Subject: Optical module for our switch ports

Hello,

We build switches and routers for data centres. We need a 40 Gbit/s optical transceiver that plugs into their QSFP ports: four lanes of 10.3125 Gbit/s each way, over multimode fibre with an MPO-12 plug, for links up to 150 m on OM4. We expect to buy 100,000 a year. It is a mid-priced product: cost matters, but a dropped link costs us more.

The cage takes a section of 18.35 x 8.5 mm, 52.4 mm long to the module's rear tip. The module's stop face lies 4.2 mm in front of that tip, and the cage's two side flaps catch 29.6 mm in front of the stop face. The host connector takes a card edge 16.4 mm wide and 1.0 mm thick, with 38 contacts at 0.8 mm pitch, reaching 2.5 mm past the stop face. It can push back on the card with 60 N. Our heat sink rides on the module's flat face.

The plug follows IEC 61754-7. Its housing needs an 8.7 x 5.1 mm opening, and it measures 9.54 mm over the ridges. Its locking sleeve is 12.4 x 7.7 mm outside and 10.85 to 11.05 mm wide inside. The fibres meet 8.3 mm behind the catches, pressed together with up to 11.8 N. The cable may be pulled with 40 N.

Technicians swap modules from the aisle by hand, without tools, with the switch running and the neighbouring ports cabled. A latched module must hold against 125 N on its body, yet release with no more than 30 N. Outside the cage it may be 21 mm wide and 12.5 mm high at most. The whole module should stay under 135 mm long and 50 g.

It must work with its case at 0 to 70 °C, draw no more than 1.5 W at 3.3 V, and keep radio noise from leaking out through the port.

Regards,
Switch hardware purchasing

## Design

**Forces and heat to be carried**

The plug pushes the fibres inward with 11.8 N, and the cable pulls outward with 40 N. The host connector pushes the card forward with 60 N. The latched body holds 125 N, and the hand gets 30 N for release. The driver takes 0.35 W, the receiver 0.30 W and the lasers 0.06 W, so 0.71 W must leave the dies. "Front" is the cable end.

**Getting light from the card to the plug**

1. *The dies sit near the card, and fibre covers the distance to the port.* Dies right behind the plug would need fast copper lanes about 60 mm long, in a nose that lies outside the cage and away from the heat sink. I put the lasers 19.9 mm from the card edge and run a bought fibre jumper to the port. The plug's push then stays off the lenses.

2. *A lens block turns the light.* The lasers shine square to the board. Standing them on edge would take bond wires round a corner. A moulded polycarbonate block turns the light at a 45° face instead. With an index of about 1.57 the critical angle is 39.6°, so the face reflects without a coating. Two hooks hold the jumper's short ferrule, and its optical face stays dry.

3. *The port is set to the jumper, not to a fixed shoulder.* The two ferrule faces lie 37.2 mm apart and the jumper is 37.3 ±0.1 mm long. With a fixed port, the shortest jumper would be taut. The receptacle's ears therefore have 0.25 mm each way in their grooves and are bedded in epoxy once the ribbon's bow is set.

4. *Heat leaves on both sides of the board.* The lens block covers the dies, so no pad can touch them. Two 9 x 2.6 mm pads beside the block lead to the heat-sink face, and a 6 x 9 mm pad behind the dies leads to the cover. At 3 W/mK and 0.8 mm thick, the pair gives 0.8/(0.003 x 46.8) = 5.7 K/W and the single pad 4.9 K/W. With half the heat each way, either path drops about 2 K in the pads.

**A metal case that closes round the board**

5. *Two nickel-plated zinc castings meet 7.0 mm above the heat-sink face.* A folded 0.4 mm sheet cover would be lighter, but it cannot hold gasket grooves 0.55 mm deep. Aluminium would save mass that the 50 g limit does not ask for. Three M1.6 x 6 screws close the case; the front two engage 3.1 mm.

6. *Keys hold the card.* Two notches in the board sit on keys in the shell. Each contact is 0.6 x 0.6 mm after the key's chamfer, so 60 N gives 30/0.36 = 83 MPa. Laminate takes more than 200 MPa edgewise. The cover's ribs clamp the board on its ledges.

7. *Conductive silicone closes the gaps.* A 0.7 mm bead in a 0.55 mm groove is squeezed by 21% along each seam. A 1 mm O-ring round the receptacle's barrel is squeezed to 0.75 mm.

**Holding at 125 N, letting go at 30 N**

8. *The shell carries the latch load.* Each flap drops into a side pocket and bears on its rear shoulder, which is 3.0 mm high, net of the slider's notch. The slider's arm lies under the flap and leaves about 0.65 mm of the shoulder's depth to bear on. That gives 62.5/1.95 = 32 MPa with full contact.

9. *A pull tab, not a bail.* A bail has to fold round the 12.4 x 7.7 mm plug, and its handle stays among the neighbouring plugs. A soft tab reaches 47.8 mm in front of the nose, and the plug passes between its rails.

10. *One strip slider lifts both flaps.* Two arms, joined by a bridge under the nose, move 1.9 mm. Their 30° wedges lift the flaps to 9.15 mm from the centre plane, and the shoulder's edge is at 8.925 mm. The hooks then meet the cover's posts, and further pull draws the module out. The strip is 0.4 mm half-hard 304 stainless. I estimate 500 MPa in the tips at 30 N against a yield of 760 MPa; annealed strip would stay bent. Two springs return the slider, with about 1 N each at rest.

11. *Resin claws catch the plug.* They ride over its ridges by 0.47 mm on a free length of 9.1 mm: 3 x 0.8 x 0.47/(2 x 9.1²) = 0.7% strain. Their heads are 10.7 mm wide, so the plug's sleeve slides over and locks them. The cable's 40 N adds to the plug's own 11.8 N, so each claw carries 25.9 N, offset 0.74 mm where the claw thins to 0.75 mm: about 73 MPa in bending plus 12 MPa in tension.

**Making 100,000 a year**

- Shell: hot-chamber die casting. Side slides form grooves and pockets; the screw holes are drilled and tapped.
- Cover: die casting in an open and shut die, with cored screw holes.
- Receptacle: zinc die casting drawn along the port, so the port has draft.
- Slider: progressive stamping and bending, one strip thickness throughout.
- Pin keeper: stamped 304 strip, with webs wider than the strip is thick.
- Pull tab: TPU moulded over the slider's tangs and keyed through their holes.
- Port latch: injection-moulded glass-filled PBT, with two slides.
- Lens block: precision moulding, with a slide for the pins and front lenslets.
- Dust cap: moulded TPE.
- Seam gaskets: conductive silicone, pressed in a mould.
- Pads and labels: steel-rule die.
- Board: six-layer FR4; its tracks and controller are still to be drawn.
- Return springs: coiled stainless wire.
- Bought: dies, fibre jumper, guide pins, O-ring and screws.

**Assembly, with the fibre never pulled taut**

1. Glue and wire the dies on the board, then align the lens block over them and glue it.
2. Fit latch and O-ring to the receptacle. Fit pins and keeper to the jumper, glue it into the receptacle and cure.
3. Snap the short ferrule onto the lens block, with board and port on a carrier.
4. Lower the slider, with its tab, 7 mm ahead of its place so that its lugs drop into the spring pockets. Push it home and drop in the springs.
5. Lay in the sink pads, then the optics. Set the ribbon's bow and bed the ears in epoxy.
6. Add the thermal pad, then the cover with its beads, and drive the screws.
7. Calibrate, label and cap.

**Check against the brief**

- Cage section, length, stop face and flap position: met at 18.35 x 8.5, 52.4, 4.2 and 29.6 mm.
- Card edge: met in outline, 16.4 x 1.0 mm and 2.5 mm past the stop face. The contacts aren't in the model yet; 19 a side span 14.4 mm between outer centres.
- Connector push, 60 N: met, 83 MPa at the keys, or 167 MPa if one takes it all, against 200 MPa.
- Plug fit: met; the opening is 8.7 x 5.1 mm, the mouth 13.2 x 8.1 mm round the 12.4 x 7.7 mm sleeve, and the fibres meet 8.3 mm behind the catches.
- Plug push, 11.8 N: not shown. The 2.9 mm of epoxy behind the ferrule's land carries 11.8/52 = 0.23 MPa on average, as long as a plug is in; its creep at 70 °C has to be tested.
- Cable pull, 40 N: not met on paper at 70 °C; I calculate about 85 MPa in the claws, and PBT-GF30 keeps only about 80 MPa. They need a larger section or a stronger resin, then a test.
- Body pull, 125 N: met, 32 MPa at the shoulders, or 64 MPa on one flap alone; zinc yields at about 210 MPa.
- Release, 30 N: to be tested. I estimate 23 to 28 N with dry metal and stiff flaps, which leaves little margin.
- Swap by hand without tools: met; plugging in with the switch running is to be tested. The plug's boot touches the grip and bends it aside, the price of a tab that lies close to the cable.
- Outside the cage: met, 18.7 mm wide and 11.0 mm high, of 21 and 12.5 mm.
- Length: met, 118.6 mm, or 120.5 mm with the tab pulled, of 135 mm.
- Mass: met, 41 g of 50 g.
- Power, 1.5 W: to be tested; the dies take 0.71 W and I expect about 0.8 W in all.
- Case at 0 to 70 °C: to be tested. At 70 °C I estimate the lasers at 79 °C against their limit of 85 °C.
- Four lanes of 10.3125 Gbit/s each way over 150 m: to be tested; I expect 1.2 to 1.7 dB lost in the lens block.
- Radio noise: to be tested. The beads end 9 mm before the seam does, and the rest relies on metal contact.
- Cost: not costed; it needs quotes for 100,000 a year.

One more weak spot: the shell wall beside each front screw thread thins to about 0.5 mm. Tapping and tightening trials must show before release that it doesn't crack.

design.py (build123d, millimetres) builds the pieces and their assembly, and ends with product, the parts list, where each made piece names the folder of its shop programs. Its other words: bodies: what moves as one, the first standing still; joins: how the copies of a body hold; joints: a tree, each at 0 in the pose drawn; holds_by: the pair that keeps a setting, or hand, or load; flexible: thin and springy; stops: copies that meet at the end of a range; springs: their two ends; order: each copy with the way it comes from, and how far; show: about six seconds of the product at work; stands: false if it is held, hung or bolted down; mounted: what a wall, door or bench holds; comes_out: pulls right out; part_of: the larger machine; limbs: a latch, tab or flap that bends as part of its piece; yearly: how many are made in a year; spec: the ratings, loads, sizes and flows of such a product; tools: tool points with their payload.

FILE: design.py
"""40G QSFP+ SR4 optical transceiver, lying label side up. x = 0 at its tip, z = 0 at its heat-sink face."""
from math import radians, sqrt, tan

from build123d import *


# QSFP module, SFF-8661
HALF, HEIGHT, SHOULDER = 18.35 / 2, 8.5, -52.4
STOP, STOP_HALF, STOP_DEPTH = -4.2, 8.1, 1.6
LATCH, LATCH_LEAD = STOP - 29.6, (0.6, 0.25)  # the lifted flaps leave over this lead, long and deep
CARD_EDGE, CARD_HALF, CARD_T, CARD_BACK = STOP + 2.5, 16.4 / 2, 1.0, HEIGHT - 2.25
CARD_FACE, CARD_BEVEL = CARD_BACK - CARD_T, 0.3

# Castings
FRONT, NOSE_UP, NOSE_DOWN, SEAM = -70.8, 1.6, 0.9, 7.0
WALL_END, LIP, EDGE = -8.3, 2.5, 0.3
LIP_HOLE, LIP_HOLE_Y = 1.6, 6.2
TONGUE_END, TONGUE_HALF, TONGUE_T = -2.3, 7.05, 0.65
POST, POST_FOOT = -69.4, 6.6
DRAFT, CORE_DRAFT, MOUTH_DRAFT, LEDGE_DRAFT = 1, 2, 1.5, 3
FIT, PLAY, ROOM = 0.03, 0.1, 0.15  # a side in close seats; in guides; where pieces must not touch
FLOOR, CEILING, CORNER = 0.8, 7.7, 0.5
BAY_FRONT, BAY_REAR = -51, WALL_END - 1.1
BAY_NECK, BAY_HALF, PEDESTAL_Y, PEDESTAL_END = 5.9, 7.4, 4.8, -16.9
ROOF_NECK, ROOF_HALF = 5.4, 7  # the bay in the cover
KEY_X, KEY_L, KEY_Y, LEDGE = -13, 2, 7.1, 7.6  # the board's notches, and where keys and ribs begin
BOSS_D, TRACK_ROOM = 3.2, 0.3

# EMI gaskets: a bead along each seam and a ring round the port, both squeezed by 20 to 25%
BEAD_D, BEAD_GROOVE, BEAD_LINE = 0.7, (0.85, 0.55), [(-56, 6.5), (-30.5, 6.5), (-28.9, 8.1), (-17.3, 8.1)]
RING_X, RING_D, RING_GAP, RING_SEAT = -57, 1, 0.75, 1.8

# Screws, JCIS 10-70 countersunk
SCREW_D, SCREW_PITCH, SCREW_L, HEAD_D, SINK_D, CLEAR_D = 1.6, 0.35, 6, 2.4, 2.8, 1.8  # thread and length
SCREWS = [(-58.2, -7, HEIGHT + NOSE_UP), (-58.2, 7, HEIGHT + NOSE_UP), (-9.5, 0, HEIGHT)]
HEAD_SUNK, TAP_ROOM = (SINK_D - HEAD_D) / 2, 0.6
THREAD_DEPTH = [SEAM - (z - HEAD_SUNK - SCREW_L) + 2 * SCREW_PITCH for _, _, z in SCREWS]

# Release slider
STRIP, BEND_R, ARM_OUT = 0.4, 0.4, 9.15
ARM_MID, GROOVE = ARM_OUT - STRIP / 2, ARM_OUT - STRIP - PLAY
ARM_LOW, ARM_HIGH, ARM_END = 1.6, 6.9, LATCH - 0.6
ARM_Z = (ARM_LOW + ARM_HIGH) / 2
RAMP, RAMP_ANGLE, DIP, WEDGE_ANGLE = -40, 10, 1.05, 30
DIP_X = RAMP + DIP / tan(radians(RAMP_ANGLE))
POCKET = ARM_OUT - STRIP - DIP  # the floor that carries the arm's end under a flap
TIP_END, TIP_H, NOTCH_END, NOTCH_H = -31.65, 2.1, -31.5, 2.5
LEG_FRONT, LEG_TOP, LEG_LEAD = ARM_END - 1.2, 7.6, 10  # a leg at each arm's end runs in a slot of the cover and keeps the tip in
LEG_OUT = ARM_OUT - (LEG_FRONT - RAMP) * tan(radians(RAMP_ANGLE))
BRIDGE_FRONT, BRIDGE_END, BRIDGE_Z = -70.6, -64.1, -0.85  # joins the arms under the nose
BRIDGE_SEAT = BRIDGE_Z + STRIP + ROOM
HOOK_FRONT, HOOK_END, HOOK_Z, HOOK_Y = -67.5, -63, SEAM + ROOM, 7.5
HOOK_ROOF = HOOK_Z + STRIP + ROOM
STROKE = HOOK_FRONT - POST  # the hooks stop at the cover's front posts
WINDOW_FRONT, WINDOW_END, WINDOW_H = -48, -44.4, 2.6
LUG_X, LUG_Y, LUG_H = -46.8, 7.0, 1.6
TANG_LOW, TANG_HIGH, JOG, JOG_IN, JOG_ANGLE = 1.2, 6.4, -70.9, 0.55, 32
TANG_END, TANG_HOLE, TANG_HOLES = -77, 1.2, [(x, z) for x in (-75.7, -73.6) for z in (2.65, 4.95)]
SPRING_D, SPRING_WIRE, SPRING_L, SPRING_FREE, SPRING_Y = 1.5, 0.2, 8, 10.5, 7.7
SPRING_SEAT, SPRING_ROOM = LUG_X - SPRING_L, SPRING_D + 0.2

# Pull tab, from its rear face
TAB_X, TAB_L, TAB_HALF, TAB_R, TAB_EDGE = -72, 46.6, 9.35, 5, 0.4
RAIL_W, RAIL_H, WAVE_R = 1.9, 2.6, 18
BLOCK_L, BLOCK_TOP, BLOCK_R = 6.5, 7.8, 2.2
WAVE = [(-BLOCK_L / 2, 1.6), (-17.5, 1.6), (-29.5, 4.5), (-38, 2.6), (-TAB_L - 1, 2.6)]  # the rails' middle line
RIM, GRIP_END, GRIP_T, GRIP_SUNK, OVAL_X, OVAL = 2.6, -36.6, 1.3, 0.8, -40.6, (10.5, 3.8, 0.15)

# MPO adapter, IEC 61754-7
AXIS, CATCH = 4.4, -69.5
PORT_W, PORT_H, KEY_SLOT_W, KEY_SLOT_H = 8.7, 5.1, 3.1, 0.7
OPTICAL = CATCH + 8.3
MOUTH_HALF, MOUTH_H = 6.6, 8.1
BODY_FRONT, PORT_FLOOR, BODY_REAR, BODY_W = CATCH + 1.7, OPTICAL + 0.1, OPTICAL + 0.8, 10.6
EAR_X, EAR_L, EAR_HALF, PORT_SET = -63.6, 1.4, 7.4, 0.25  # the port is set to the jumper's length, so far each way, and its ears bedded in epoxy
BARREL_W, BARREL_H, BARREL_R, LAND, PORT_LEAD = 8.2, 4.4, 1, 3, 0.3  # the ferrule's nose lies in a land without draft
CLAW_IN, CLAW_TIP, CLAW_T, CLAW_H, CLAW_R, CLAW_WINDOW = 4.9, 4.3, 0.8, 2.8, 0.35, 3.6
CLAW_HEAD = 1.05  # the heads are stepped in: the plug's sleeve, 10.85 to 11.05 inside, slides over them and locks them
YOKE_H, YOKE_T, YOKE_BEVEL = 6.8, 1.8, 0.7
CAP_W, CAP_H, CAP_END, CAP_FLANGE = 8.4, 5.4, -64.6, (13.8, 8.3, 1)  # the dust cap plugs the port
FIN, FIN_Z, FIN_RIBS, FIN_RIB = (8, 1.2, 5.5), -3.4, 3, 0.2  # its grip

# MT ferrule, IEC 61754-5
MT_W, MT_H, MT_L, MT_SHORT, MT_FLANGE = 6.4, 2.5, 8, 4, (2, 7, 3)
PIN_D, PIN_L, PIN_PITCH, PIN_OUT, PIN_TIP, PIN_NECK, PIN_PLAY = 0.7, 11, 4.6, 2.2, 0.15, 0.4, 0.05
FIBRE_D, FIBRE_PITCH, RIBBON_W, RIBBON_T = 0.125, 0.25, 3.1, 0.3
FIBRE_BARE, FIBRE_BEND, RIBBON_BOW = 3, 40, 0.55  # the bow is set at assembly: from 0 to 70 C it is never taut, nor under R30
KEEPER_X, KEEPER_T, KEEPER_W, KEEPER_BELOW, KEEPER_ABOVE = OPTICAL + MT_L, 0.3, 8, 1.5, SEAM - AXIS - 0.2
KEEPER_SLOTS = [(0, RIBBON_W + 2 * ROOM, 0.4), *[(x, PIN_NECK + PIN_PLAY, PIN_NECK / 2) for x in (-PIN_PITCH / 2, PIN_PITCH / 2)]]  # middle, width, end
BARREL_END, PORT_WALL, SLOT_HALF, SLOT_H = KEEPER_X - MT_FLANGE[0], OPTICAL + PIN_L - PIN_OUT + PORT_SET, 1.85, 1
YOKE_ROOM = BODY_REAR + YOKE_T - YOKE_BEVEL + PLAY
MOUTH = [(FRONT - 1, MOUTH_HALF), (EAR_X + 1.6, MOUTH_HALF), (OPTICAL + 0.2, 5.9), (YOKE_ROOM, 5.9), (YOKE_ROOM + 1.2, 4.7), (PORT_WALL, 4.7)]

# Board behind its card edge, and optical engine
BOARD_FRONT, BOARD_STEP, BOARD_WIDE, BOARD_NECK, BOARD_WAIST, BOARD_HOLE = -43, -28, -16.5, 5.7, 7.4, BOSS_D + 0.4
REST_END, REST_Y = -26.5, 6.8  # where the castings grip the corners at the board's step
LENS_FRONT, LENS_L, LENS_HALF, LENS_H, LENS_AXIS = -24, 7.2, 4.65, 3.3, 1.9
LENS_ROOM, LENS_WALL, LENS_GAP = 0.6, 1.1, 0.6
CLIP_IN, CLIP_BARB, CLIP_NOSE, CLIP_LOW = MT_FLANGE[1] / 2 + 0.05, 0.35, 1.1, 0.5  # two hooks hold the short ferrule on the lens block
LENSLET_D, DIE_LENS_R, FIBRE_LENS_R = 0.24, 0.23, 0.34  # focal lengths 0.4 and 0.6
MIRROR, LENS_PIN = LENS_FRONT + 2.4, 1.4
LANES = [(k + 2.5) * FIBRE_PITCH for k in range(4)]  # fibres 1 to 4, and mirrored 9 to 12
ARRAY, ARRAY_Y, CHIP, CHIP_X, CHIP_Y = (0.6, 1.25, 0.2), sum(LANES) / 4, (1.6, 1.8, 0.25), MIRROR + 1.8, 1.4

# Thermal pads, 3 W/mK: one on each side of the lens block to the shell's heat-sink face, one behind the dies to the cover
PAD_T, PAD_GAP = 1, 0.8
SINK_PAD_AT, SINK_PAD, PAD_X, PAD = (-21.7, 6.15), (9, 2.6), -20.5, (6, 9)

# Labels
LABEL_X, LABEL, LABEL_R, LABEL_T, RECESS = -25.9, (26.4, 15.4), 1, 0.05, 0.15
SIDE_LABEL_AT, SIDE_LABEL = (-20.3, 4.5), (15.8, 4.7)
SIDE_RECESS, SIDE_RAMP = 0.1, 1  # the cage's flap passes over the sunk label and leaves by a ramp


def both_sides(half):
    """A closed outline from its half on the +y side."""
    return [*[(x, -y) for x, y in half], *half[::-1]]


def span(x0, x1, y0, y1, z0, z1, mode=Mode.ADD):
    """A block from corner to corner."""
    with Locations((x0, y0, z0)):
        Box(x1 - x0, y1 - y0, z1 - z0, align=Align.MIN, mode=mode)


def pair(x0, x1, y0, y1, z0, z1, mode=Mode.ADD):
    """The same block on both sides."""
    span(x0, x1, y0, y1, z0, z1, mode)
    span(x0, x1, -y1, -y0, z0, z1, mode)


def level(builder, z):
    """The edges that lie at this height."""
    return builder.edges().filter_by(Plane.XY).filter_by_position(Axis.Z, z - 0.001, z + 0.001)


def rounded(half, radius=CORNER):
    """A symmetric outline with round corners."""
    with BuildSketch() as plan:
        Polygon(*both_sides(half), align=None)
        fillet(plan.vertices(), radius)
    return plan.sketch.face()


def band(points, radius, width):
    """A band of even width along rounded corners."""
    with BuildSketch() as section:
        with BuildLine():
            FilletPolyline(*points, radius=radius)
        trace(line_width=width)
    return section.sketch.clean().face()


def round_barrel(gap):
    """Width, height and corner radius of an outline that stands off the receptacle's barrel at the port gasket."""
    gap -= (RING_X - BODY_REAR) * tan(radians(DRAFT))
    return BARREL_W + 2 * gap, BARREL_H + 2 * gap, BARREL_R + gap


def ring_seat(low, high):
    """A saddle across the mouth that squeezes the port gasket."""
    with BuildSketch(Plane.YZ.offset(RING_X), mode=Mode.PRIVATE) as saddle:
        with Locations((0, (low + high) / 2)):
            Rectangle(BODY_W, high - low)
        with Locations((0, AXIS)):
            RectangleRounded(*round_barrel(RING_GAP), mode=Mode.SUBTRACT)
    extrude(saddle.sketch, RING_SEAT / 2, both=True)


def make_shell():
    lean, mouth_floor = tan(radians(DRAFT)), AXIS - MOUTH_H / 2
    with BuildPart() as shell:
        with BuildSketch(Plane.XZ):
            Polygon((FRONT, BRIDGE_SEAT), (BRIDGE_END, BRIDGE_SEAT), (BRIDGE_END, -NOSE_DOWN), (SHOULDER, -NOSE_DOWN), (SHOULDER, 0), (0, 0), (0, LIP),
                    (WALL_END + (SEAM - LIP) * lean, LIP), (WALL_END, SEAM), (POST + ROOM, SEAM), (POST + ROOM, POST_FOOT - ROOM),
                    (FRONT + (POST_FOOT - mouth_floor) * lean, POST_FOOT - ROOM), (FRONT, mouth_floor), align=None)
        extrude(amount=HALF, both=True)
        fillet(shell.edges().filter_by(Axis.X).filter_by(lambda e: e.center().Z < 0.1 and e.center().X > BRIDGE_END)
               + shell.edges().filter_by(Axis.Y).group_by(Axis.X)[-1], EDGE)
        # Recess and stop face for the cage's tab
        span(STOP, 1, -STOP_HALF, STOP_HALF, -1, STOP_DEPTH, Mode.SUBTRACT)
        with BuildSketch(Plane.XY.offset(STOP_DEPTH)):
            with Locations((STOP + LIP_HOLE / 2, 0)), GridLocations(0, 2 * LIP_HOLE_Y, 1, 2):
                RectangleRounded(LIP_HOLE, LIP_HOLE, CORNER)
        extrude(amount=LIP, mode=Mode.SUBTRACT)
        # Grooves for the slider, ending in the latch pockets
        with BuildSketch(Plane.XY.offset(ARM_LOW - PLAY)):
            Polygon((FRONT - 1, GROOVE), (RAMP - STROKE, GROOVE), (RAMP - STROKE + (GROOVE - POCKET) / tan(radians(RAMP_ANGLE)), POCKET), (LATCH, POCKET),
                    (LATCH, HALF - LATCH_LEAD[1]), (LATCH + 2 * LATCH_LEAD[0], HALF + LATCH_LEAD[1]), (FRONT - 1, HALF + 1), align=None)
            mirror(about=Plane.XZ)
        extrude(amount=SEAM, mode=Mode.SUBTRACT)
        pair(ARM_END, NOTCH_END, POCKET, HALF, ARM_Z - NOTCH_H / 2, ARM_Z + NOTCH_H / 2, Mode.SUBTRACT)
        pair(FRONT, BRIDGE_END, GROOVE, HALF, -NOSE_DOWN, ARM_LOW, Mode.SUBTRACT)
        fillet(level(shell, BRIDGE_SEAT).filter_by(Axis.X), BEND_R)
        # Reliefs for the slider's inside radii, and spring pockets
        pair(FRONT, BRIDGE_END + ROOM, GROOVE, HALF, -NOSE_DOWN, ARM_LOW, Mode.SUBTRACT)
        pair(POST, HOOK_END + 0.2, GROOVE - EDGE, HALF, SEAM - EDGE, SEAM, Mode.SUBTRACT)
        pair(SPRING_SEAT, LUG_X + STRIP + 0.3, SPRING_Y - SPRING_ROOM / 2, HALF, ARM_Z - SPRING_ROOM / 2 - ROOM, SEAM, Mode.SUBTRACT)
        # Recess for the side label
        x, half = SIDE_LABEL_AT[0], SIDE_LABEL[0] / 2 + ROOM
        with BuildSketch(Plane.XY.offset(SIDE_LABEL_AT[1] - SIDE_LABEL[1] / 2 - ROOM)):
            Polygon((x - half, -HALF), (x + half + SIDE_RAMP, -HALF), (x + half, SIDE_RECESS - HALF), (x - half, SIDE_RECESS - HALF), align=None)
        extrude(amount=SEAM, mode=Mode.SUBTRACT)
        # Port mouth with the gasket's saddle, grooves for the receptacle's ears, and the ribbon's slot
        with BuildSketch(Plane.XY.offset(mouth_floor)):
            add(rounded(MOUTH, 0.4))
        extrude(amount=SEAM, taper=-MOUTH_DRAFT, mode=Mode.SUBTRACT)
        fillet(level(shell, mouth_floor).filter_by(lambda e: e.center().X > FRONT + 0.1), EDGE)
        ring_seat(mouth_floor, AXIS)
        with BuildSketch(Plane.XY.offset(mouth_floor)), Locations((EAR_X, 0)):
            RectangleRounded(EAR_L + 2 * PORT_SET, 2 * (EAR_HALF + PLAY), 0.2)
        extrude(amount=SEAM, taper=-MOUTH_DRAFT, mode=Mode.SUBTRACT)
        with BuildSketch(Plane.YZ.offset(PORT_WALL - 0.5)):
            with Locations((0, AXIS - SLOT_H / 2)):
                Trapezoid(2 * (SLOT_HALF + SEAM * tan(radians(CORE_DRAFT))), SEAM, 90 + CORE_DRAFT, align=(Align.CENTER, Align.MIN))
        extrude(amount=2, mode=Mode.SUBTRACT)
        # Behind the saddle the floor rises to the bay's, and keeps its wall over the nose's step
        span(RING_X, BAY_FRONT, -BODY_W / 2, BODY_W / 2, mouth_floor, FLOOR)
        fillet(level(shell, FLOOR).filter_by(lambda e: e.center().X > RING_X + RING_SEAT), EDGE)
        # Bay for the board, with pedestals for the thermal pads, ledges, keys and the rear screw's boss
        with BuildSketch(Plane.XY.offset(FLOOR)):
            add(rounded([(BAY_FRONT, BAY_NECK), (REST_END, BAY_NECK), (REST_END, PEDESTAL_Y), (PEDESTAL_END, PEDESTAL_Y), (PEDESTAL_END, BAY_HALF), (BAY_REAR, BAY_HALF)]))
        extrude(amount=SEAM, taper=-CORE_DRAFT, mode=Mode.SUBTRACT)
        fillet(level(shell, FLOOR).filter_by(lambda e: BAY_FRONT - 0.1 < e.center().X < WALL_END), EDGE)
        with BuildSketch(Plane.XY.offset(CARD_FACE - PAD_GAP)):
            add(rounded([(BOARD_STEP - 0.3, BOARD_WAIST + PLAY), (KEY_X, BOARD_WAIST + PLAY)]))
        extrude(amount=SEAM, taper=-CORE_DRAFT, mode=Mode.SUBTRACT)
        pair(BOARD_STEP - 0.5, REST_END, REST_Y, CARD_HALF, CARD_FACE - PAD_GAP, CARD_FACE)
        with BuildSketch(Plane.XY.offset(CARD_FACE)):
            add(rounded([(BOARD_WIDE - 0.3, CARD_HALF + PLAY), (STOP, CARD_HALF + PLAY)]))
        extrude(amount=SEAM, taper=-LEDGE_DRAFT, mode=Mode.SUBTRACT)
        span(BAY_REAR - 0.5, STOP, -LEDGE, LEDGE, CARD_FACE - TRACK_ROOM, SEAM, Mode.SUBTRACT)
        with BuildSketch(Plane.XY.offset(CARD_FACE)), Locations((KEY_X, 0)), GridLocations(0, 2 * (CARD_HALF + PLAY), 1, 2):
            Rectangle(KEY_L - FIT, 2 * (CARD_HALF + PLAY - LEDGE))
        extrude(amount=CARD_T - PLAY)
        chamfer(level(shell, CARD_BACK - PLAY).filter_by(Axis.Y), EDGE)
        with BuildSketch(Plane.XY.offset(SEAM)), Locations(SCREWS[2][:2]):
            Circle(BOSS_D / 2)
        extrude(amount=FLOOR - SEAM, taper=-CORE_DRAFT)
        for (x, y, _), depth in zip(SCREWS, THREAD_DEPTH):
            with Locations((x, y, SEAM)):
                Hole(SCREW_D / 2, depth)
                Hole((SCREW_D - SCREW_PITCH) / 2, depth + TAP_ROOM)
    return shell.part

def make_cover():
    top = HEIGHT + NOSE_UP
    with BuildPart() as cover:
        with BuildSketch(Plane.XY.offset(SEAM)):
            add(rounded([(FRONT, HALF), (WALL_END, HALF)], EDGE + 0.1))
        extrude(amount=HEIGHT - SEAM, taper=DRAFT)
        fillet(cover.faces().sort_by(Axis.Z)[-1].edges(), EDGE - 0.1)
        with BuildSketch(Plane.XZ):
            Polygon((WALL_END - 1, SEAM), (WALL_END, SEAM), (WALL_END, HEIGHT - TONGUE_T), (TONGUE_END, HEIGHT - TONGUE_T), (TONGUE_END, HEIGHT), (WALL_END - 1, HEIGHT), align=None)
        extrude(amount=TONGUE_HALF, both=True)
        with BuildSketch(Plane.XY.offset(SEAM)), Locations(SCREWS[2][:2]):
            Circle(BOSS_D / 2)
        extrude(amount=HEIGHT - SEAM)
        with BuildSketch(Plane.XY.offset(SEAM)):
            add(rounded([(FRONT, HALF), (SHOULDER, HALF)], EDGE + 0.1))
        extrude(amount=top - SEAM, taper=DRAFT)
        fillet(cover.faces().sort_by(Axis.Z)[-1].edges(), EDGE - 0.1)
        with BuildSketch(Plane.XY.offset(HEIGHT)), Locations((LABEL_X, 0)):
            RectangleRounded(LABEL[0] + 0.8, LABEL[1] + 0.8, CORNER)
        extrude(amount=-RECESS, mode=Mode.SUBTRACT)
        # Front posts, at which the slider's hooks stop
        with BuildSketch(Plane.XY.offset(SEAM)):
            add(rounded([(FRONT, HALF), (POST, HALF)], EDGE + 0.1))
        extrude(amount=POST_FOOT - SEAM)
        pair(POST, HOOK_END + 0.2, HOOK_Y - 0.2, HALF, POST_FOOT, HOOK_ROOF, Mode.SUBTRACT)
        # Port mouth and bay
        with BuildSketch(Plane.XY.offset(AXIS + MOUTH_H / 2)):
            add(rounded([*MOUTH[:-1], (KEEPER_X - 0.6, MOUTH[-1][1])], 0.4))
        extrude(amount=-MOUTH_H / 2, taper=-LEDGE_DRAFT, mode=Mode.SUBTRACT)
        ring_seat(SEAM, AXIS + MOUTH_H / 2)
        with BuildSketch(Plane.XY.offset(SEAM)):
            add(rounded([(BAY_FRONT, ROOF_NECK), (REST_END, ROOF_NECK), (REST_END, ROOF_HALF), (SCREWS[2][0] - 2.2, ROOF_HALF)]))
            with Locations((PAD_X, 0)):
                RectangleRounded(PAD[0] + 1, PAD[1] + 1, 1, mode=Mode.SUBTRACT)
        extrude(amount=CEILING - SEAM, mode=Mode.SUBTRACT)
        with BuildSketch(Plane.XY.offset(SEAM)), Locations((PAD_X, 0)):
            RectangleRounded(PAD[0] + 1, PAD[1] + 1, 1)
        extrude(amount=CARD_BACK + PAD_GAP - SEAM, mode=Mode.SUBTRACT)
        # Grooves for the seam gaskets, and slots that widen toward the slider's legs
        with BuildSketch(Plane.XY.offset(SEAM)):
            add(band(BEAD_LINE, 1, BEAD_GROOVE[0]))
            mirror(about=Plane.XZ)
        extrude(amount=BEAD_GROOVE[1], dir=(0, 0, 1), mode=Mode.SUBTRACT)
        with BuildSketch(Plane.XY.offset(LEG_TOP + ROOM)):
            with Locations((ARM_END + ROOM, POCKET)):
                Rectangle(ARM_END - LEG_FRONT + STROKE + 2 * ROOM, LEG_OUT + FIT - POCKET, align=(Align.MAX, Align.MIN))
            mirror(about=Plane.XZ)
        extrude(amount=SEAM - LEG_TOP - ROOM, taper=-LEG_LEAD, mode=Mode.SUBTRACT)
        # Ribs that register in the shell, clamp the board on its ledges, hold the springs down and close the bay's ends
        pair(BOARD_WIDE, WALL_END - 0.1, LEDGE, CARD_HALF + 0.05, CARD_BACK, SEAM)
        pair(BOARD_STEP, REST_END, REST_Y, BOARD_WAIST, CARD_BACK, SEAM)
        pair(BAY_REAR, WALL_END - 0.1, BOSS_D / 2 + 0.3, CARD_HALF, CARD_BACK + TRACK_ROOM, SEAM)
        pair(SPRING_SEAT + 0.2, LUG_X - STROKE - 0.3, SPRING_Y - 0.6, SPRING_Y + 0.6, ARM_Z + SPRING_ROOM / 2, SEAM)
        span(PORT_WALL + ROOM, BAY_FRONT, PLAY - SLOT_HALF, SLOT_HALF - PLAY, AXIS + SLOT_H / 2, SEAM)
        with Locations(*SCREWS):
            CounterSinkHole(CLEAR_D / 2, SINK_D / 2, counter_sink_angle=90)
    return cover.part


def make_screw():
    head = (HEAD_D - SCREW_D) / 2
    with BuildPart() as screw:
        with BuildSketch(Plane.XZ):
            Polygon((0, 0), (0, -SCREW_L), (SCREW_D / 2 - 0.2, -SCREW_L), (SCREW_D / 2, 0.2 - SCREW_L), (SCREW_D / 2, -head), (HEAD_D / 2, 0), align=None)
        revolve(axis=Axis.Z)
        for plane in (Plane.XZ, Plane.YZ):  # cross recess
            with BuildSketch(plane):
                Polygon((-0.8, 0), (-0.25, -0.8), (0.25, -0.8), (0.8, 0), align=None)
            extrude(amount=0.18, both=True, mode=Mode.SUBTRACT)
    return screw.part


# The arm's middle line in plan: tang, joggle, flat, ramp into the latch pocket, wedge, tip
ARM_LINE = [(TANG_END, ARM_MID - JOG_IN), (JOG - JOG_IN / tan(radians(JOG_ANGLE)), ARM_MID - JOG_IN), (JOG, ARM_MID), (RAMP, ARM_MID),
            (DIP_X, ARM_MID - DIP), (DIP_X + DIP / tan(radians(WEDGE_ANGLE)), ARM_MID), (TIP_END, ARM_MID)]
# Its outline from the side, up to where bridge and hook bend away
BRIDGE_ROOT, HOOK_ROOT = BRIDGE_Z + STRIP + BEND_R, HOOK_Z - BEND_R
ARM_SIDE = [(TANG_END, TANG_LOW), (BRIDGE_FRONT, TANG_LOW), (BRIDGE_FRONT, BRIDGE_ROOT), (BRIDGE_END, BRIDGE_ROOT), (BRIDGE_END, ARM_LOW),
            (ARM_END, ARM_LOW), (ARM_END, ARM_Z - TIP_H / 2), (TIP_END, ARM_Z - TIP_H / 2), (TIP_END, ARM_Z + TIP_H / 2), (ARM_END, ARM_Z + TIP_H / 2),
            (ARM_END, LEG_TOP), (LEG_FRONT, LEG_TOP), (LEG_FRONT, ARM_HIGH), (HOOK_END + 0.5, ARM_HIGH), (HOOK_END + 0.5, TANG_HIGH),
            (HOOK_END, TANG_HIGH), (HOOK_END, HOOK_ROOT), (HOOK_FRONT, HOOK_ROOT), (HOOK_FRONT, TANG_HIGH), (TANG_END, TANG_HIGH)]


def make_slider():
    middle = BEND_R + STRIP / 2
    with BuildPart() as slider:
        with BuildSketch(Plane.XZ) as side:
            Polygon(*ARM_SIDE, align=None)
            fillet(side.vertices().filter_by(lambda v: min(abs(v.Y - BRIDGE_ROOT), abs(v.Y - HOOK_ROOT)) > 0.01), STRIP / 2)
            with Locations((WINDOW_FRONT, ARM_Z)):
                Rectangle(WINDOW_END - WINDOW_FRONT, WINDOW_H, align=(Align.MIN, Align.CENTER), mode=Mode.SUBTRACT)
            with Locations(*TANG_HOLES):  # the pull tab keys through these
                Circle(TANG_HOLE / 2, mode=Mode.SUBTRACT)
        extrude(amount=-HALF)
        extrude(band(ARM_LINE, middle, STRIP), HEIGHT, both=True, mode=Mode.INTERSECT)
        lug = [(WINDOW_FRONT, ARM_MID), (LUG_X + STRIP / 2, ARM_MID), (LUG_X + STRIP / 2, LUG_Y)]
        extrude(Pos(0, 0, ARM_Z) * band(lug, middle, STRIP), LUG_H / 2, both=True)
        hook = [(ARM_MID, ARM_Z), (ARM_MID, HOOK_Z + STRIP / 2), (HOOK_Y, HOOK_Z + STRIP / 2)]
        extrude(Plane.YZ.offset(HOOK_FRONT) * band(hook, middle, STRIP), HOOK_END - HOOK_FRONT, dir=(1, 0, 0))
        bridge = [(0, BRIDGE_Z + STRIP / 2), (ARM_MID, BRIDGE_Z + STRIP / 2), (ARM_MID, ARM_Z)]
        extrude(Plane.YZ.offset(BRIDGE_FRONT) * band(bridge, middle, STRIP), BRIDGE_END - BRIDGE_FRONT, dir=(1, 0, 0))
        mirror(about=Plane.XZ)
    return slider.part


def creases(part):
    """The edges at which two faces meet at an angle."""
    normals = {}
    for face in part.faces():
        for edge in face.edges():
            normals.setdefault(edge, []).append(face.normal_at(edge @ 0.5))
    return ShapeList(edge for edge, n in normals.items() if n[0].get_angle(n[-1]) > 30)


def make_pull_tab():
    low, inner = WAVE[0][1] - RAIL_H / 2, TAB_HALF - RAIL_W
    with BuildPart() as grip:
        extrude(Plane.XZ * Pos(0, (RAIL_H - GRIP_T) / 2 - GRIP_SUNK) * band(WAVE, WAVE_R, GRIP_T), TAB_HALF, both=True)
        with BuildSketch():
            add(rounded([(1 - TAB_L, inner + 0.6), (GRIP_END + 1.5, inner + 0.6)], TAB_R - 1))
            add(rounded([(GRIP_END, inner + 0.2), (0, inner + 0.2)], 1.8), mode=Mode.SUBTRACT)
        extrude(amount=HEIGHT, mode=Mode.INTERSECT)
        with BuildSketch(Plane.XY.offset(WAVE[-1][1] + RAIL_H / 2 - GRIP_SUNK - OVAL[2])), Locations((OVAL_X, 0)):
            SlotOverall(*OVAL[:2], rotation=90)
        extrude(amount=1, mode=Mode.SUBTRACT)
    with BuildPart() as tab:
        with BuildSketch(Plane.XZ) as side:
            add(band(WAVE, WAVE_R, RAIL_H))
            Polygon((-BLOCK_L, low), (0, low), (-0.1, TANG_HIGH + 0.2), (-0.7, BLOCK_TOP), (0.1 - BLOCK_L, BLOCK_TOP), align=None)
            for x, z, radius in ((-BLOCK_L, BLOCK_TOP, BLOCK_R), (-BLOCK_L, low + RAIL_H, 1), (0, low, 0.6), (-0.1, TANG_HIGH + 0.2, 1), (-0.7, BLOCK_TOP, 0.6)):
                fillet(side.vertices().sort_by_distance((x, z, 0))[0], radius)
        extrude(amount=TAB_HALF + 1, both=True)
        with BuildSketch():
            add(rounded([(-TAB_L, TAB_HALF), (2 * TAB_R, TAB_HALF)], TAB_R))
            add(rounded([(RIM - TAB_L, inner), (TAB_R, inner)], TAB_R - RAIL_W), mode=Mode.SUBTRACT)
        extrude(amount=HEIGHT, taper=0.6, mode=Mode.INTERSECT)
        fillet(creases(tab.part), TAB_EDGE)
        add(grip.part)
        add(Pos(-TAB_X, 0) * make_slider(), mode=Mode.SUBTRACT)
    return tab.part


def along_port(x, w, h, radius, length, taper=0, mode=Mode.ADD):
    """A rounded rectangle about the x axis, drawn at x and extruded along it."""
    with BuildSketch(Plane.YZ.offset(x), mode=Mode.PRIVATE) as section:
        RectangleRounded(w, h, radius)
    extrude(section.sketch, length, taper=taper, mode=mode)


def make_receptacle():
    """MPO adapter: about the port's axis, key slot toward -z. Its ears reach from the mouth's floor to the cover."""
    body_h, depth, split = MOUTH_H - ROOM, PORT_FLOOR - BODY_FRONT, EAR_X + EAR_L / 2
    bore = MT_W + 2 * FIT, MT_H + 2 * FIT, 0.05
    with BuildPart() as body:
        along_port(split, BODY_W, body_h, 0.8, BODY_FRONT - split, DRAFT / 2)
        along_port(split, BODY_W, body_h, 0.8, BODY_REAR - split, DRAFT)
        along_port(BODY_REAR, BARREL_W, BARREL_H, BARREL_R, BARREL_END - BODY_REAR, DRAFT)
        span(split - EAR_L, split, -EAR_HALF, EAR_HALF, -MOUTH_H / 2, SEAM - AXIS)
        along_port(PORT_FLOOR, PORT_W, PORT_H, 0.6, -depth, -DRAFT / 2, Mode.SUBTRACT)
        along_port(BODY_FRONT + 2 * PORT_LEAD, PORT_W, PORT_H, 0.6, -2 * PORT_LEAD, -25, Mode.SUBTRACT)
        with BuildSketch(Plane.YZ.offset(PORT_FLOOR)), Locations((0, -PORT_H / 2)):
            RectangleRounded(KEY_SLOT_W, 2 * KEY_SLOT_H, 0.2)
        extrude(amount=-depth, taper=-DRAFT / 2, mode=Mode.SUBTRACT)
        # The ferrule's flange seats on the barrel's end; behind the land the bore widens for the epoxy
        along_port(PORT_FLOOR, *bore, LAND, mode=Mode.SUBTRACT)
        along_port(PORT_FLOOR + LAND, *bore, BARREL_END - PORT_FLOOR - LAND, -DRAFT, Mode.SUBTRACT)
        pair(BODY_FRONT, BODY_REAR, CLAW_TIP - 0.1, BODY_W, -CLAW_WINDOW / 2, CLAW_WINDOW / 2, Mode.SUBTRACT)
    return body.part


def make_port_latch():
    """MPO catches: two claws with round roots, on a yoke that bears on the receptacle's back."""
    out, head, back = CLAW_IN + CLAW_T, CLAW_TIP + CLAW_HEAD, BODY_REAR + YOKE_T
    with BuildPart() as latch:
        with BuildSketch() as plan:
            Polygon(*both_sides([(BODY_REAR, CLAW_IN), (CATCH + 0.3, CLAW_IN), (CATCH, CLAW_TIP), (CATCH - 0.3, CLAW_TIP), (FRONT, CLAW_IN + 0.1), (FRONT, head),
                                 (CATCH - 0.3, head), (CATCH, out - 0.05), (back - YOKE_BEVEL, out), (back, out - YOKE_BEVEL)]), align=None)
            fillet(plan.vertices().filter_by_position(Axis.X, BODY_REAR - 0.01, BODY_REAR + 0.01), CLAW_R)
        extrude(amount=YOKE_H / 2, both=True)
        with BuildSketch(Plane.XZ) as side:
            Polygon(*both_sides([(FRONT, CLAW_H / 2), (BODY_REAR, CLAW_H / 2), (BODY_REAR, YOKE_H / 2), (back, YOKE_H / 2)]), align=None)
            fillet(side.vertices().filter_by(lambda v: v.X == BODY_REAR and abs(v.Y) < CLAW_WINDOW / 2), CLAW_R)
        extrude(amount=out, both=True, mode=Mode.INTERSECT)
        along_port(FRONT, 2 * out + PLAY, YOKE_H, 1.2, back - FRONT, mode=Mode.INTERSECT)
        along_port(BODY_REAR, BARREL_W + PLAY, BARREL_H + PLAY, BARREL_R, YOKE_T, -DRAFT, Mode.SUBTRACT)
    return latch.part


def make_port_gasket():
    """An O-ring, stretched over the barrel."""
    w, h, radius = round_barrel(RING_D / 2)
    with BuildPart() as ring:
        with BuildSketch(Plane.YZ.offset(RING_X), mode=Mode.PRIVATE) as path:
            RectangleRounded(w, h, radius)
        with BuildSketch(), Locations((RING_X, w / 2)):
            Circle(RING_D / 2)
        sweep(path=path.sketch.wire())
    return ring.part


def make_seam_gasket():
    """About the plane of its middle line."""
    with BuildPart() as bead:
        with BuildLine():
            FilletPolyline(*BEAD_LINE, radius=1)
        with BuildSketch(Plane.YZ.offset(BEAD_LINE[0][0])), Locations((BEAD_LINE[0][1], 0)):
            Circle(BEAD_D / 2)
        sweep()
    return bead.part


def make_dust_cap():
    face = FRONT - CAP_FLANGE[2]
    with BuildPart() as cap:
        along_port(FRONT, CAP_W, CAP_H, 0.8, CAP_END - FRONT, DRAFT / 2)
        chamfer(cap.edges().group_by(Axis.X)[-1], PORT_LEAD)
        along_port(FRONT, *CAP_FLANGE, face - FRONT)
        along_port(CAP_END, CAP_W - 2.2, CAP_H - 2.2, 0.4, FRONT - CAP_END, DRAFT, Mode.SUBTRACT)
        # Ribbed fin
        with BuildSketch(Plane.YZ.offset(face)), Locations((0, FIN_Z)):
            RectangleRounded(*FIN[:2], 0.4)
        extrude(amount=-FIN[2], taper=DRAFT / 2)
        with BuildSketch(Plane.XZ), Locations(*[(face - FIN[2] + FIN[1] * (k + 0.5), FIN_Z) for k in range(FIN_RIBS)]):
            Ellipse(FIN[1] / 2.5, FIN[1] / 2 + FIN_RIB)
        extrude(amount=FIN[0] / 2 - 0.5, both=True)
    return cap.part


def fibre_row(x):
    with BuildSketch(Plane.YZ.offset(x), mode=Mode.PRIVATE) as row, GridLocations(FIBRE_PITCH, 0, 12, 1):
        Circle(FIBRE_D / 2)
    return row.sketch


def make_ferrule(length):
    """MT ferrule: its polished face at x = 0, looking toward -x."""
    with BuildPart() as ferrule:
        span(0, length, -MT_W / 2, MT_W / 2, -MT_H / 2, MT_H / 2)
        with Locations((length, 0, 0)):
            Box(*MT_FLANGE, align=(Align.MAX, Align.CENTER, Align.CENTER))
        with BuildSketch(Plane.YZ), GridLocations(PIN_PITCH, 0, 2, 1):
            Circle(PIN_D / 2)
        extrude(amount=length, mode=Mode.SUBTRACT)
        extrude(fibre_row(0), FIBRE_BARE, mode=Mode.SUBTRACT)
        span(FIBRE_BARE, length, -RIBBON_W / 2, RIBBON_W / 2, -RIBBON_T / 2, RIBBON_T / 2, Mode.SUBTRACT)
    return ferrule.part


def make_ribbon():
    start, end, z = OPTICAL + FIBRE_BARE, LENS_FRONT - FIBRE_BARE, CARD_FACE - LENS_AXIS
    line = [(start, AXIS), (KEEPER_X + 3.1, AXIS), (KEEPER_X + 14.5, z - RIBBON_BOW), (LENS_FRONT - MT_SHORT - 2, z), (end, z)]
    with BuildPart() as ribbon:
        extrude(Plane.XZ * band(line, FIBRE_BEND, RIBBON_T), RIBBON_W / 2, both=True)
        extrude(Pos(0, 0, AXIS) * fibre_row(start), -FIBRE_BARE)
        extrude(Pos(0, 0, z) * fibre_row(end), FIBRE_BARE)
    return ribbon.part


def make_guide_pin():
    """x = 0 at the ferrule's face."""
    r, neck, end = PIN_D / 2, MT_L + KEEPER_T + PIN_PLAY, PIN_L - PIN_OUT
    with BuildPart() as pin:
        with BuildSketch():
            Polygon((-PIN_OUT, 0), (end, 0), (end, r), (neck, r), (neck, PIN_NECK / 2), (MT_L, PIN_NECK / 2), (MT_L, r), (0.6 - PIN_OUT, r), (-PIN_OUT, PIN_TIP / 2), align=None)
        revolve(axis=Axis.X)
    return pin.part


def make_pin_keeper():
    """Flat, about the port's axis. Its three slots go down over the pins' necks and the ribbon."""
    with BuildPart() as keeper:
        with BuildSketch():
            with Locations((0, -KEEPER_BELOW)):
                RectangleRounded(KEEPER_W, KEEPER_BELOW + KEEPER_ABOVE, 0.4, align=(Align.CENTER, Align.MIN))
            for x, width, top in KEEPER_SLOTS:
                with Locations((x, top)):
                    RectangleRounded(width, 2 * KEEPER_BELOW, 0.2, align=(Align.CENTER, Align.MAX), mode=Mode.SUBTRACT)
        extrude(amount=KEEPER_T)
    return keeper.part


BOARD_HALF = [(BOARD_FRONT, BOARD_NECK), (BOARD_STEP, BOARD_NECK), (BOARD_STEP, BOARD_WAIST), (BOARD_WIDE, BOARD_WAIST), (BOARD_WIDE, CARD_HALF),
              (KEY_X - KEY_L / 2, CARD_HALF), (KEY_X - KEY_L / 2, KEY_Y), (KEY_X + KEY_L / 2, KEY_Y), (KEY_X + KEY_L / 2, CARD_HALF), (CARD_EDGE, CARD_HALF)]


def board_outline():
    with BuildSketch() as outline:
        Polygon(*both_sides(BOARD_HALF), align=None)
        fillet(outline.vertices().filter_by(lambda v: abs(v.Y) < CARD_HALF - 0.1 or v.X > STOP), CORNER)
        with Locations(SCREWS[2][:2]):
            Circle(BOARD_HOLE / 2, mode=Mode.SUBTRACT)
    return outline.sketch


def make_board():
    """QSFP card edge at +x. The optics stand on its top face."""
    with BuildPart() as board:
        extrude(board_outline(), CARD_T)
        with BuildSketch(Plane.XZ), Locations((CARD_EDGE, 0), (CARD_EDGE, CARD_T)):
            RegularPolygon(CARD_BEVEL, 4)
        extrude(amount=HALF, both=True, mode=Mode.SUBTRACT)
    return board.part

def make_lens_block():
    """z = 0 on the board. Light goes up through a lenslet, turns at the 45 degree face and leaves through a second one."""
    rear, roof, lean = LENS_FRONT + LENS_L, LENS_ROOM + LENS_WALL, tan(radians(DRAFT))
    lanes = [side * y for y in LANES for side in (-1, 1)]
    with BuildPart() as lens:
        with BuildSketch(Plane.XZ):
            Polygon((LENS_FRONT, 0), (rear, 0), (rear - roof * lean, roof), (MIRROR + LENS_AXIS - roof, roof), (MIRROR + LENS_AXIS - LENS_H, LENS_H), (LENS_FRONT, LENS_H), align=None)
        extrude(amount=LENS_HALF, both=True)
        # Hooks, whose slanted barbs draw the ferrule onto the front face
        back = LENS_FRONT - MT_SHORT
        with BuildSketch(Plane.XY.offset(CLIP_LOW)):
            Polygon((LENS_FRONT, CLIP_IN - 0.3), (LENS_FRONT, LENS_HALF), (back - CLIP_NOSE, LENS_HALF), (back - CLIP_NOSE, CLIP_IN + 0.15), (back - 0.3, CLIP_IN - CLIP_BARB),
                    (back - 0.1, CLIP_IN - CLIP_BARB), (back + 0.05, CLIP_IN), (LENS_FRONT - 0.3, CLIP_IN), align=None)
            mirror(about=Plane.XZ)
        extrude(amount=LENS_H - CLIP_LOW, dir=(0, 0, 1))
        with BuildSketch(Plane.YZ):
            Trapezoid(2 * LENS_HALF, LENS_H, 90 - DRAFT, align=(Align.CENTER, Align.MIN))
        extrude(amount=back - CLIP_NOSE, mode=Mode.INTERSECT)
        with BuildSketch():  # room for the dies and their bond wires
            add(rounded([(MIRROR - 1.1, LENS_HALF - LENS_WALL), (rear - LENS_WALL, LENS_HALF - LENS_WALL)]))
        extrude(amount=LENS_ROOM, mode=Mode.SUBTRACT)
        span(LENS_FRONT, LENS_FRONT + LENS_GAP, -1.7, 1.7, LENS_AXIS - 0.4, LENS_AXIS + 0.4, Mode.SUBTRACT)
        die_sunk, fibre_sunk = (sqrt(r ** 2 - (LENSLET_D / 2) ** 2) for r in (DIE_LENS_R, FIBRE_LENS_R))
        for y in lanes:
            with Locations((MIRROR, y, LENS_ROOM + die_sunk)):
                Sphere(DIE_LENS_R)
            with Locations(Location((LENS_FRONT + LENS_GAP + fibre_sunk, y, LENS_AXIS), (0, 90, 0))):
                Sphere(FIBRE_LENS_R)
        # MT guide pins
        with BuildSketch(Plane.YZ.offset(LENS_FRONT)), Locations((0, LENS_AXIS)), GridLocations(PIN_PITCH, 0, 2, 1):
            Circle(PIN_D / 2)
        extrude(amount=-LENS_PIN)
        chamfer(lens.edges(Select.LAST).group_by(Axis.X)[0], 0.12)
    return lens.part


def make_die(size):
    with BuildPart() as die:
        Box(*size, align=(Align.CENTER, Align.CENTER, Align.MIN))
    return die.part


def die_cut(size, radius, thickness):
    with BuildPart() as sheet:
        with BuildSketch():
            RectangleRounded(*size, radius)
        extrude(amount=thickness)
    return sheet.part


def make_thermal_pad():
    return die_cut(PAD, CORNER, PAD_T)


def make_sink_pad():
    return die_cut(SINK_PAD, CORNER, PAD_T)


def make_label():
    return die_cut(LABEL, LABEL_R, LABEL_T)


def make_side_label():
    return die_cut(SIDE_LABEL, LABEL_R, LABEL_T)


def make_spring():
    with BuildPart() as spring:
        with BuildSketch():
            Circle(SPRING_D / 2)
            Circle(SPRING_D / 2 - SPRING_WIRE, mode=Mode.SUBTRACT)
        extrude(amount=SPRING_L)
    return spring.part


if __name__ == "__main__":
    base = Pos(0, 0, NOSE_DOWN)
    port = base * Pos(0, 0, AXIS)
    on_board = base * Pos(0, 0, CARD_FACE) * Rot(180, 0, 0)
    screw, spring, pin, bead, sink_pad = make_screw(), make_spring(), make_guide_pin(), make_seam_gasket(), make_sink_pad()
    assembly = Compound(children=[
        base * make_shell(),  # Shell-1
        base * make_cover(),  # Cover-1
        *[base * Pos(x, y, z - HEAD_SUNK) * screw for x, y, z in SCREWS],  # Screw
        *[base * Pos(0, 0, SEAM + BEAD_GROOVE[1] - BEAD_D / 2) * Rot(turn, 0, 0) * bead for turn in (0, 180)],  # Seam gasket
        base * make_slider(),  # Slider-1
        base * Pos(TAB_X, 0) * make_pull_tab(),  # Pull tab-1
        *[base * Pos(SPRING_SEAT, y, ARM_Z) * Rot(0, 90, 0) * spring for y in (-SPRING_Y, SPRING_Y)],  # Return spring
        on_board * Pos(0, 0, -CARD_T) * make_board(),  # Board-1
        on_board * Pos(MIRROR, ARRAY_Y) * make_die(ARRAY),  # Laser array-1
        on_board * Pos(MIRROR, -ARRAY_Y) * make_die(ARRAY),
        on_board * Pos(CHIP_X, CHIP_Y) * make_die(CHIP),  # Driver chip-1
        on_board * Pos(CHIP_X, -CHIP_Y) * make_die(CHIP),  # Receiver chip-1
        on_board * make_lens_block(),  # Lens block-1
        port * Pos(OPTICAL, 0) * make_ferrule(MT_L),  # MT ferrule-1
        on_board * Pos(LENS_FRONT, 0, LENS_AXIS) * Rot(0, 0, 180) * make_ferrule(MT_SHORT),  # Short MT ferrule-1
        base * make_ribbon(),  # Fibre ribbon-1
        *[port * Pos(OPTICAL, y) * pin for y in (-PIN_PITCH / 2, PIN_PITCH / 2)],  # Guide pin
        port * Plane.YZ.offset(KEEPER_X).location * make_pin_keeper(),  # Pin keeper-1
        port * make_receptacle(),  # Receptacle-1
        port * make_port_latch(),  # Port latch-1
        port * make_port_gasket(),  # Port gasket-1
        port * make_dust_cap(),  # Dust cap-1
        base * Pos(PAD_X, 0, CARD_BACK) * make_thermal_pad(),  # Thermal pad-1
        *[base * Pos(SINK_PAD_AT[0], side * SINK_PAD_AT[1], CARD_FACE - PAD_GAP) * sink_pad for side in (-1, 1)],  # Sink pad
        base * Pos(LABEL_X, 0, HEIGHT - RECESS) * make_label(),  # Label-1
        base * Pos(SIDE_LABEL_AT[0], SIDE_RECESS - HALF, SIDE_LABEL_AT[1]) * Rot(90, 0, 0) * make_side_label(),  # Side label-1
    ])

UP, DOWN, AHEAD, BEHIND = [0, 0, 1], [0, 0, -1], [-1, 0, 0], [1, 0, 0]
DIES = ["Laser array-1", "Photodiode array-1", "Driver chip-1", "Receiver chip-1"]
JUMPER = "MT to short MT fibre jumper, 12 x 50/125 OM4 bend-insensitive, 37.3 +-0.1 long"
BEADS, SINK_PADS = ["Seam gasket-1", "Seam gasket-2"], ["Sink pad-1", "Sink pad-2"]
product = {
    "name": "40G QSFP+ SR4 optical transceiver",
    "yearly": 100000,
    "pieces": {
        "Shell": {"folder": "shell", "material": "zinc", "finish": "nickel"},
        "Cover": {"folder": "cover", "material": "zinc", "finish": "nickel"},
        "Screw": {"bought": "countersunk cross-recess screw M1.6x6, JCIS 10-70, thread lock", "material": "stainless steel 304", "finish": "stainless steel",
                  "threads": [{"male": True, "d": SCREW_D, "pitch": SCREW_PITCH, "from": [0, 0, (SCREW_D - HEAD_D) / 2], "to": [0, 0, -SCREW_L]}]},
        "Slider": {"folder": "slider", "material": "stainless steel 304", "finish": "stainless steel", "flexible": True},
        "Pull tab": {"folder": "pull_tab", "material": "TPU", "finish": "#d3cba8 plastic"},  # Shore 55 D: plug and cable bend it aside with 0.2 N
        "Return spring": {"folder": "return_spring", "material": "stainless steel 304", "finish": "stainless steel"},
        "Board": {"folder": "board", "material": "FR4", "finish": "green"},
        "Laser array": {"bought": "VCSEL array die, 4 x 10 Gbit/s, 850 nm, 0.06 W", "material": "gallium arsenide", "finish": "dark grey"},
        "Photodiode array": {"bought": "PIN photodiode array die, 4 x 10 Gbit/s, 850 nm", "material": "gallium arsenide", "finish": "dark grey"},
        "Driver chip": {"bought": "VCSEL driver die, 4 x 10 Gbit/s, 3.3 V 0.35 W", "material": "silicon", "finish": "dark grey"},
        "Receiver chip": {"bought": "transimpedance and limiting amplifier die, 4 x 10 Gbit/s, 3.3 V 0.3 W", "material": "silicon", "finish": "dark grey"},
        "Lens block": {"folder": "lens_block", "material": "PC", "finish": "clear"},
        "MT ferrule": {"bought": JUMPER, "material": "PPS-GF40", "finish": "black plastic", "grams": 0.25},
        "Short MT ferrule": {"bought": JUMPER, "material": "PPS-GF40", "finish": "black plastic", "grams": 0.12},
        "Fibre ribbon": {"bought": JUMPER, "material": "glass", "finish": "#4fc3c7 plastic", "grams": 0.03},  # glass in an acrylate coat
        "Guide pin": {"bought": "MT guide pin 0.7 x 11, ground", "material": "stainless steel 420", "finish": "stainless steel", "grams": 0.03},
        "Pin keeper": {"folder": "pin_keeper", "material": "stainless steel 304", "finish": "stainless steel"},
        "Receptacle": {"folder": "receptacle", "material": "zinc", "finish": "nickel"},
        "Port latch": {"folder": "port_latch", "material": "PBT-GF30 V0", "finish": "black plastic"},
        "Port gasket": {"bought": "conductive O-ring 7 x 1, nickel-graphite silicone", "material": "silicone", "finish": "dark grey rubber"},
        "Seam gasket": {"folder": "seam_gasket", "material": "silicone", "finish": "dark grey rubber"},
        "Dust cap": {"folder": "dust_cap", "material": "TPE", "finish": "black plastic"},
        "Thermal pad": {"folder": "thermal_pad", "material": "silicone", "finish": "#8fa3c0 rubber"},
        "Sink pad": {"folder": "sink_pad", "material": "silicone", "finish": "#8fa3c0 rubber"},
        "Label": {"folder": "label", "material": "PET", "finish": "white plastic"},
        "Side label": {"folder": "side_label", "material": "PET", "finish": "white plastic"},
    },
    "bodies": {"module": ["Shell-1"], "slider": ["Slider-1", "Pull tab-1"], "cap": ["Dust cap-1"]},
    # The dies are also wire bonded, the lens block is aligned through a test fibre before it is glued, and pads and beads cling by their own tack
    "joins": [["Pull tab-1", "Slider-1", "overmould"], *[[die, "Board-1", "glue"] for die in DIES], ["Lens block-1", "Board-1", "glue"],
              ["Short MT ferrule-1", "Lens block-1", "snap"],  # its optical face stays dry
              ["MT ferrule-1", "Receptacle-1", "glue"], ["Port latch-1", "Receptacle-1", "glue"], ["Pin keeper-1", "MT ferrule-1", "glue"], ["Receptacle-1", "Shell-1", "glue"],
              ["Port gasket-1", "Receptacle-1", "press"], ["Thermal pad-1", "Board-1", "glue"], *[[pad, "Shell-1", "glue"] for pad in SINK_PADS], *[[bead, "Cover-1", "glue"] for bead in BEADS],
              ["Label-1", "Cover-1", "glue"], ["Side label-1", "Shell-1", "glue"]],
    "joints": [{"name": "release", "type": "slide", "on": "module", "moves": "slider", "at": [LUG_X, 0, ARM_Z + NOSE_DOWN], "axis": AHEAD, "range": [0, STROKE]},
               {"name": "uncap", "type": "slide", "on": "module", "moves": "cap", "at": [FRONT, 0, AXIS + NOSE_DOWN], "axis": AHEAD, "range": [0, 14],
                "comes_out": True, "holds_by": ["Dust cap-1", "Receptacle-1"]}],
    "stops": [{"joint": "release", "at": 0, "between": ["Slider-1", "Shell-1"]}, {"joint": "release", "at": STROKE, "between": ["Slider-1", "Cover-1"]},
              {"joint": "uncap", "at": 0, "between": ["Dust cap-1", "Shell-1"]}],
    # The claws only click in: the sleeve of the MPO plug locks them
    "limbs": [{"name": f"{name} claw", "of": "Port latch-1", "box": [[FRONT - 1, min(side, 7 * side), -2], [BODY_REAR, max(side, 7 * side), 2]],
               "at": [BODY_REAR, side * (CLAW_IN + CLAW_T / 2), 0], "axis": [0, 0, -side], "range": [0, 3.6]} for name, side in (("near", -1), ("far", 1))],
    "springs": [{"copy": f"Return spring-{k}", "from": ["module", [SPRING_SEAT, y, ARM_Z + NOSE_DOWN]], "to": ["slider", [LUG_X, y, ARM_Z + NOSE_DOWN]]}
                for k, y in ((1, -SPRING_Y), (2, SPRING_Y))],
    "order": [
        {"group": "port", "steps": [{"put": ["Receptacle-1"]}, {"put": ["Port latch-1"], "from": BEHIND, "travel": 18}, {"put": ["Port gasket-1"], "from": BEHIND, "travel": 5}]},
        {"group": "jumper", "steps": [  # cured as one unit before it meets the lens block
            {"put": ["MT ferrule-1", "Short MT ferrule-1", "Fibre ribbon-1"]}, {"put": ["Guide pin-1", "Guide pin-2"], "from": AHEAD, "travel": 12},
            {"put": ["Pin keeper-1"], "from": UP, "travel": 6}, {"put": ["@port"], "from": AHEAD, "travel": 12}]},
        {"group": "optics", "steps": [  # a carrier holds board and port until they lie in the shell
            {"put": ["Board-1"]}, {"put": DIES, "from": DOWN, "travel": 5}, {"put": ["Lens block-1"], "from": DOWN, "travel": 8}, {"put": ["@jumper"], "from": AHEAD, "travel": 8}]},
        {"group": "release", "steps": [{"put": ["Slider-1"]}, {"put": ["Pull tab-1"], "from": AHEAD, "travel": 8}]},  # moulded in place
        {"group": "lid", "steps": [{"put": ["Cover-1"]}, {"put": BEADS, "from": DOWN, "travel": 4}]},
        {"put": ["Shell-1"]},
        # Lowered with its bridge ahead of the nose, so that the lugs drop into the open spring pockets, then pushed home: only the tips spring apart, by 1
        {"put": ["@release"], "path": [[FRONT - BRIDGE_END - 0.3, 0, 0], [0, 0, 12]]},
        {"put": ["Return spring-1", "Return spring-2"], "from": UP, "travel": 8},  # squeezed to their fitted length
        {"put": SINK_PADS, "from": UP, "travel": 6},
        {"put": ["@optics"], "from": UP, "travel": 12},  # the carrier sets the ribbon's bow while the ears are tacked
        {"put": ["Thermal pad-1"], "from": UP, "travel": 6},
        {"put": ["@lid"], "from": UP, "travel": 10},
        {"put": ["Screw-1", "Screw-2", "Screw-3"], "from": UP, "travel": 10},
        {"put": ["Label-1"], "from": UP, "travel": 5},
        {"put": ["Side label-1"], "from": [0, -1, 0], "travel": 5},
        {"put": ["Dust cap-1"], "from": AHEAD, "travel": 10}],
    "show": [{"move": {"uncap": 14}, "seconds": 1.5}, {"move": {"release": STROKE}, "seconds": 1}, {"move": {"release": 0}, "seconds": 0.5},
             {"move": {"release": STROKE}, "seconds": 1}, {"move": {"release": 0}, "seconds": 0.5}, {"move": {"uncap": 0}, "seconds": 1.5}],
    "stands": False, "mounted": ["Shell-1"], "part_of": "network switch",
    "spec": {"mates": [["Shell-1", "QSFP module"], ["Shell-1", "MPO adapter"]],
             "swap": {"pull": AHEAD, "grip": "Pull tab-1", "release": "release", "tools": False},
             "volts": 3.3, "watts": 1.5, "grams": 41, "size": [TAB_L - TAB_X, 2 * TAB_HALF, HEIGHT + NOSE_UP + NOSE_DOWN], "celsius": [0, 70],
             "loads": [{"joint": "release", "newtons": 30}, {"on": "MT ferrule-1", "newtons": 11.8, "way": BEHIND},
                       {"on": "Port latch-1", "newtons": 40, "way": AHEAD}, {"on": "Board-1", "newtons": 60, "way": AHEAD},
                       {"on": "Shell-1", "newtons": 125, "way": AHEAD, "at": [EAR_X, 0, NOSE_DOWN]}]},
}
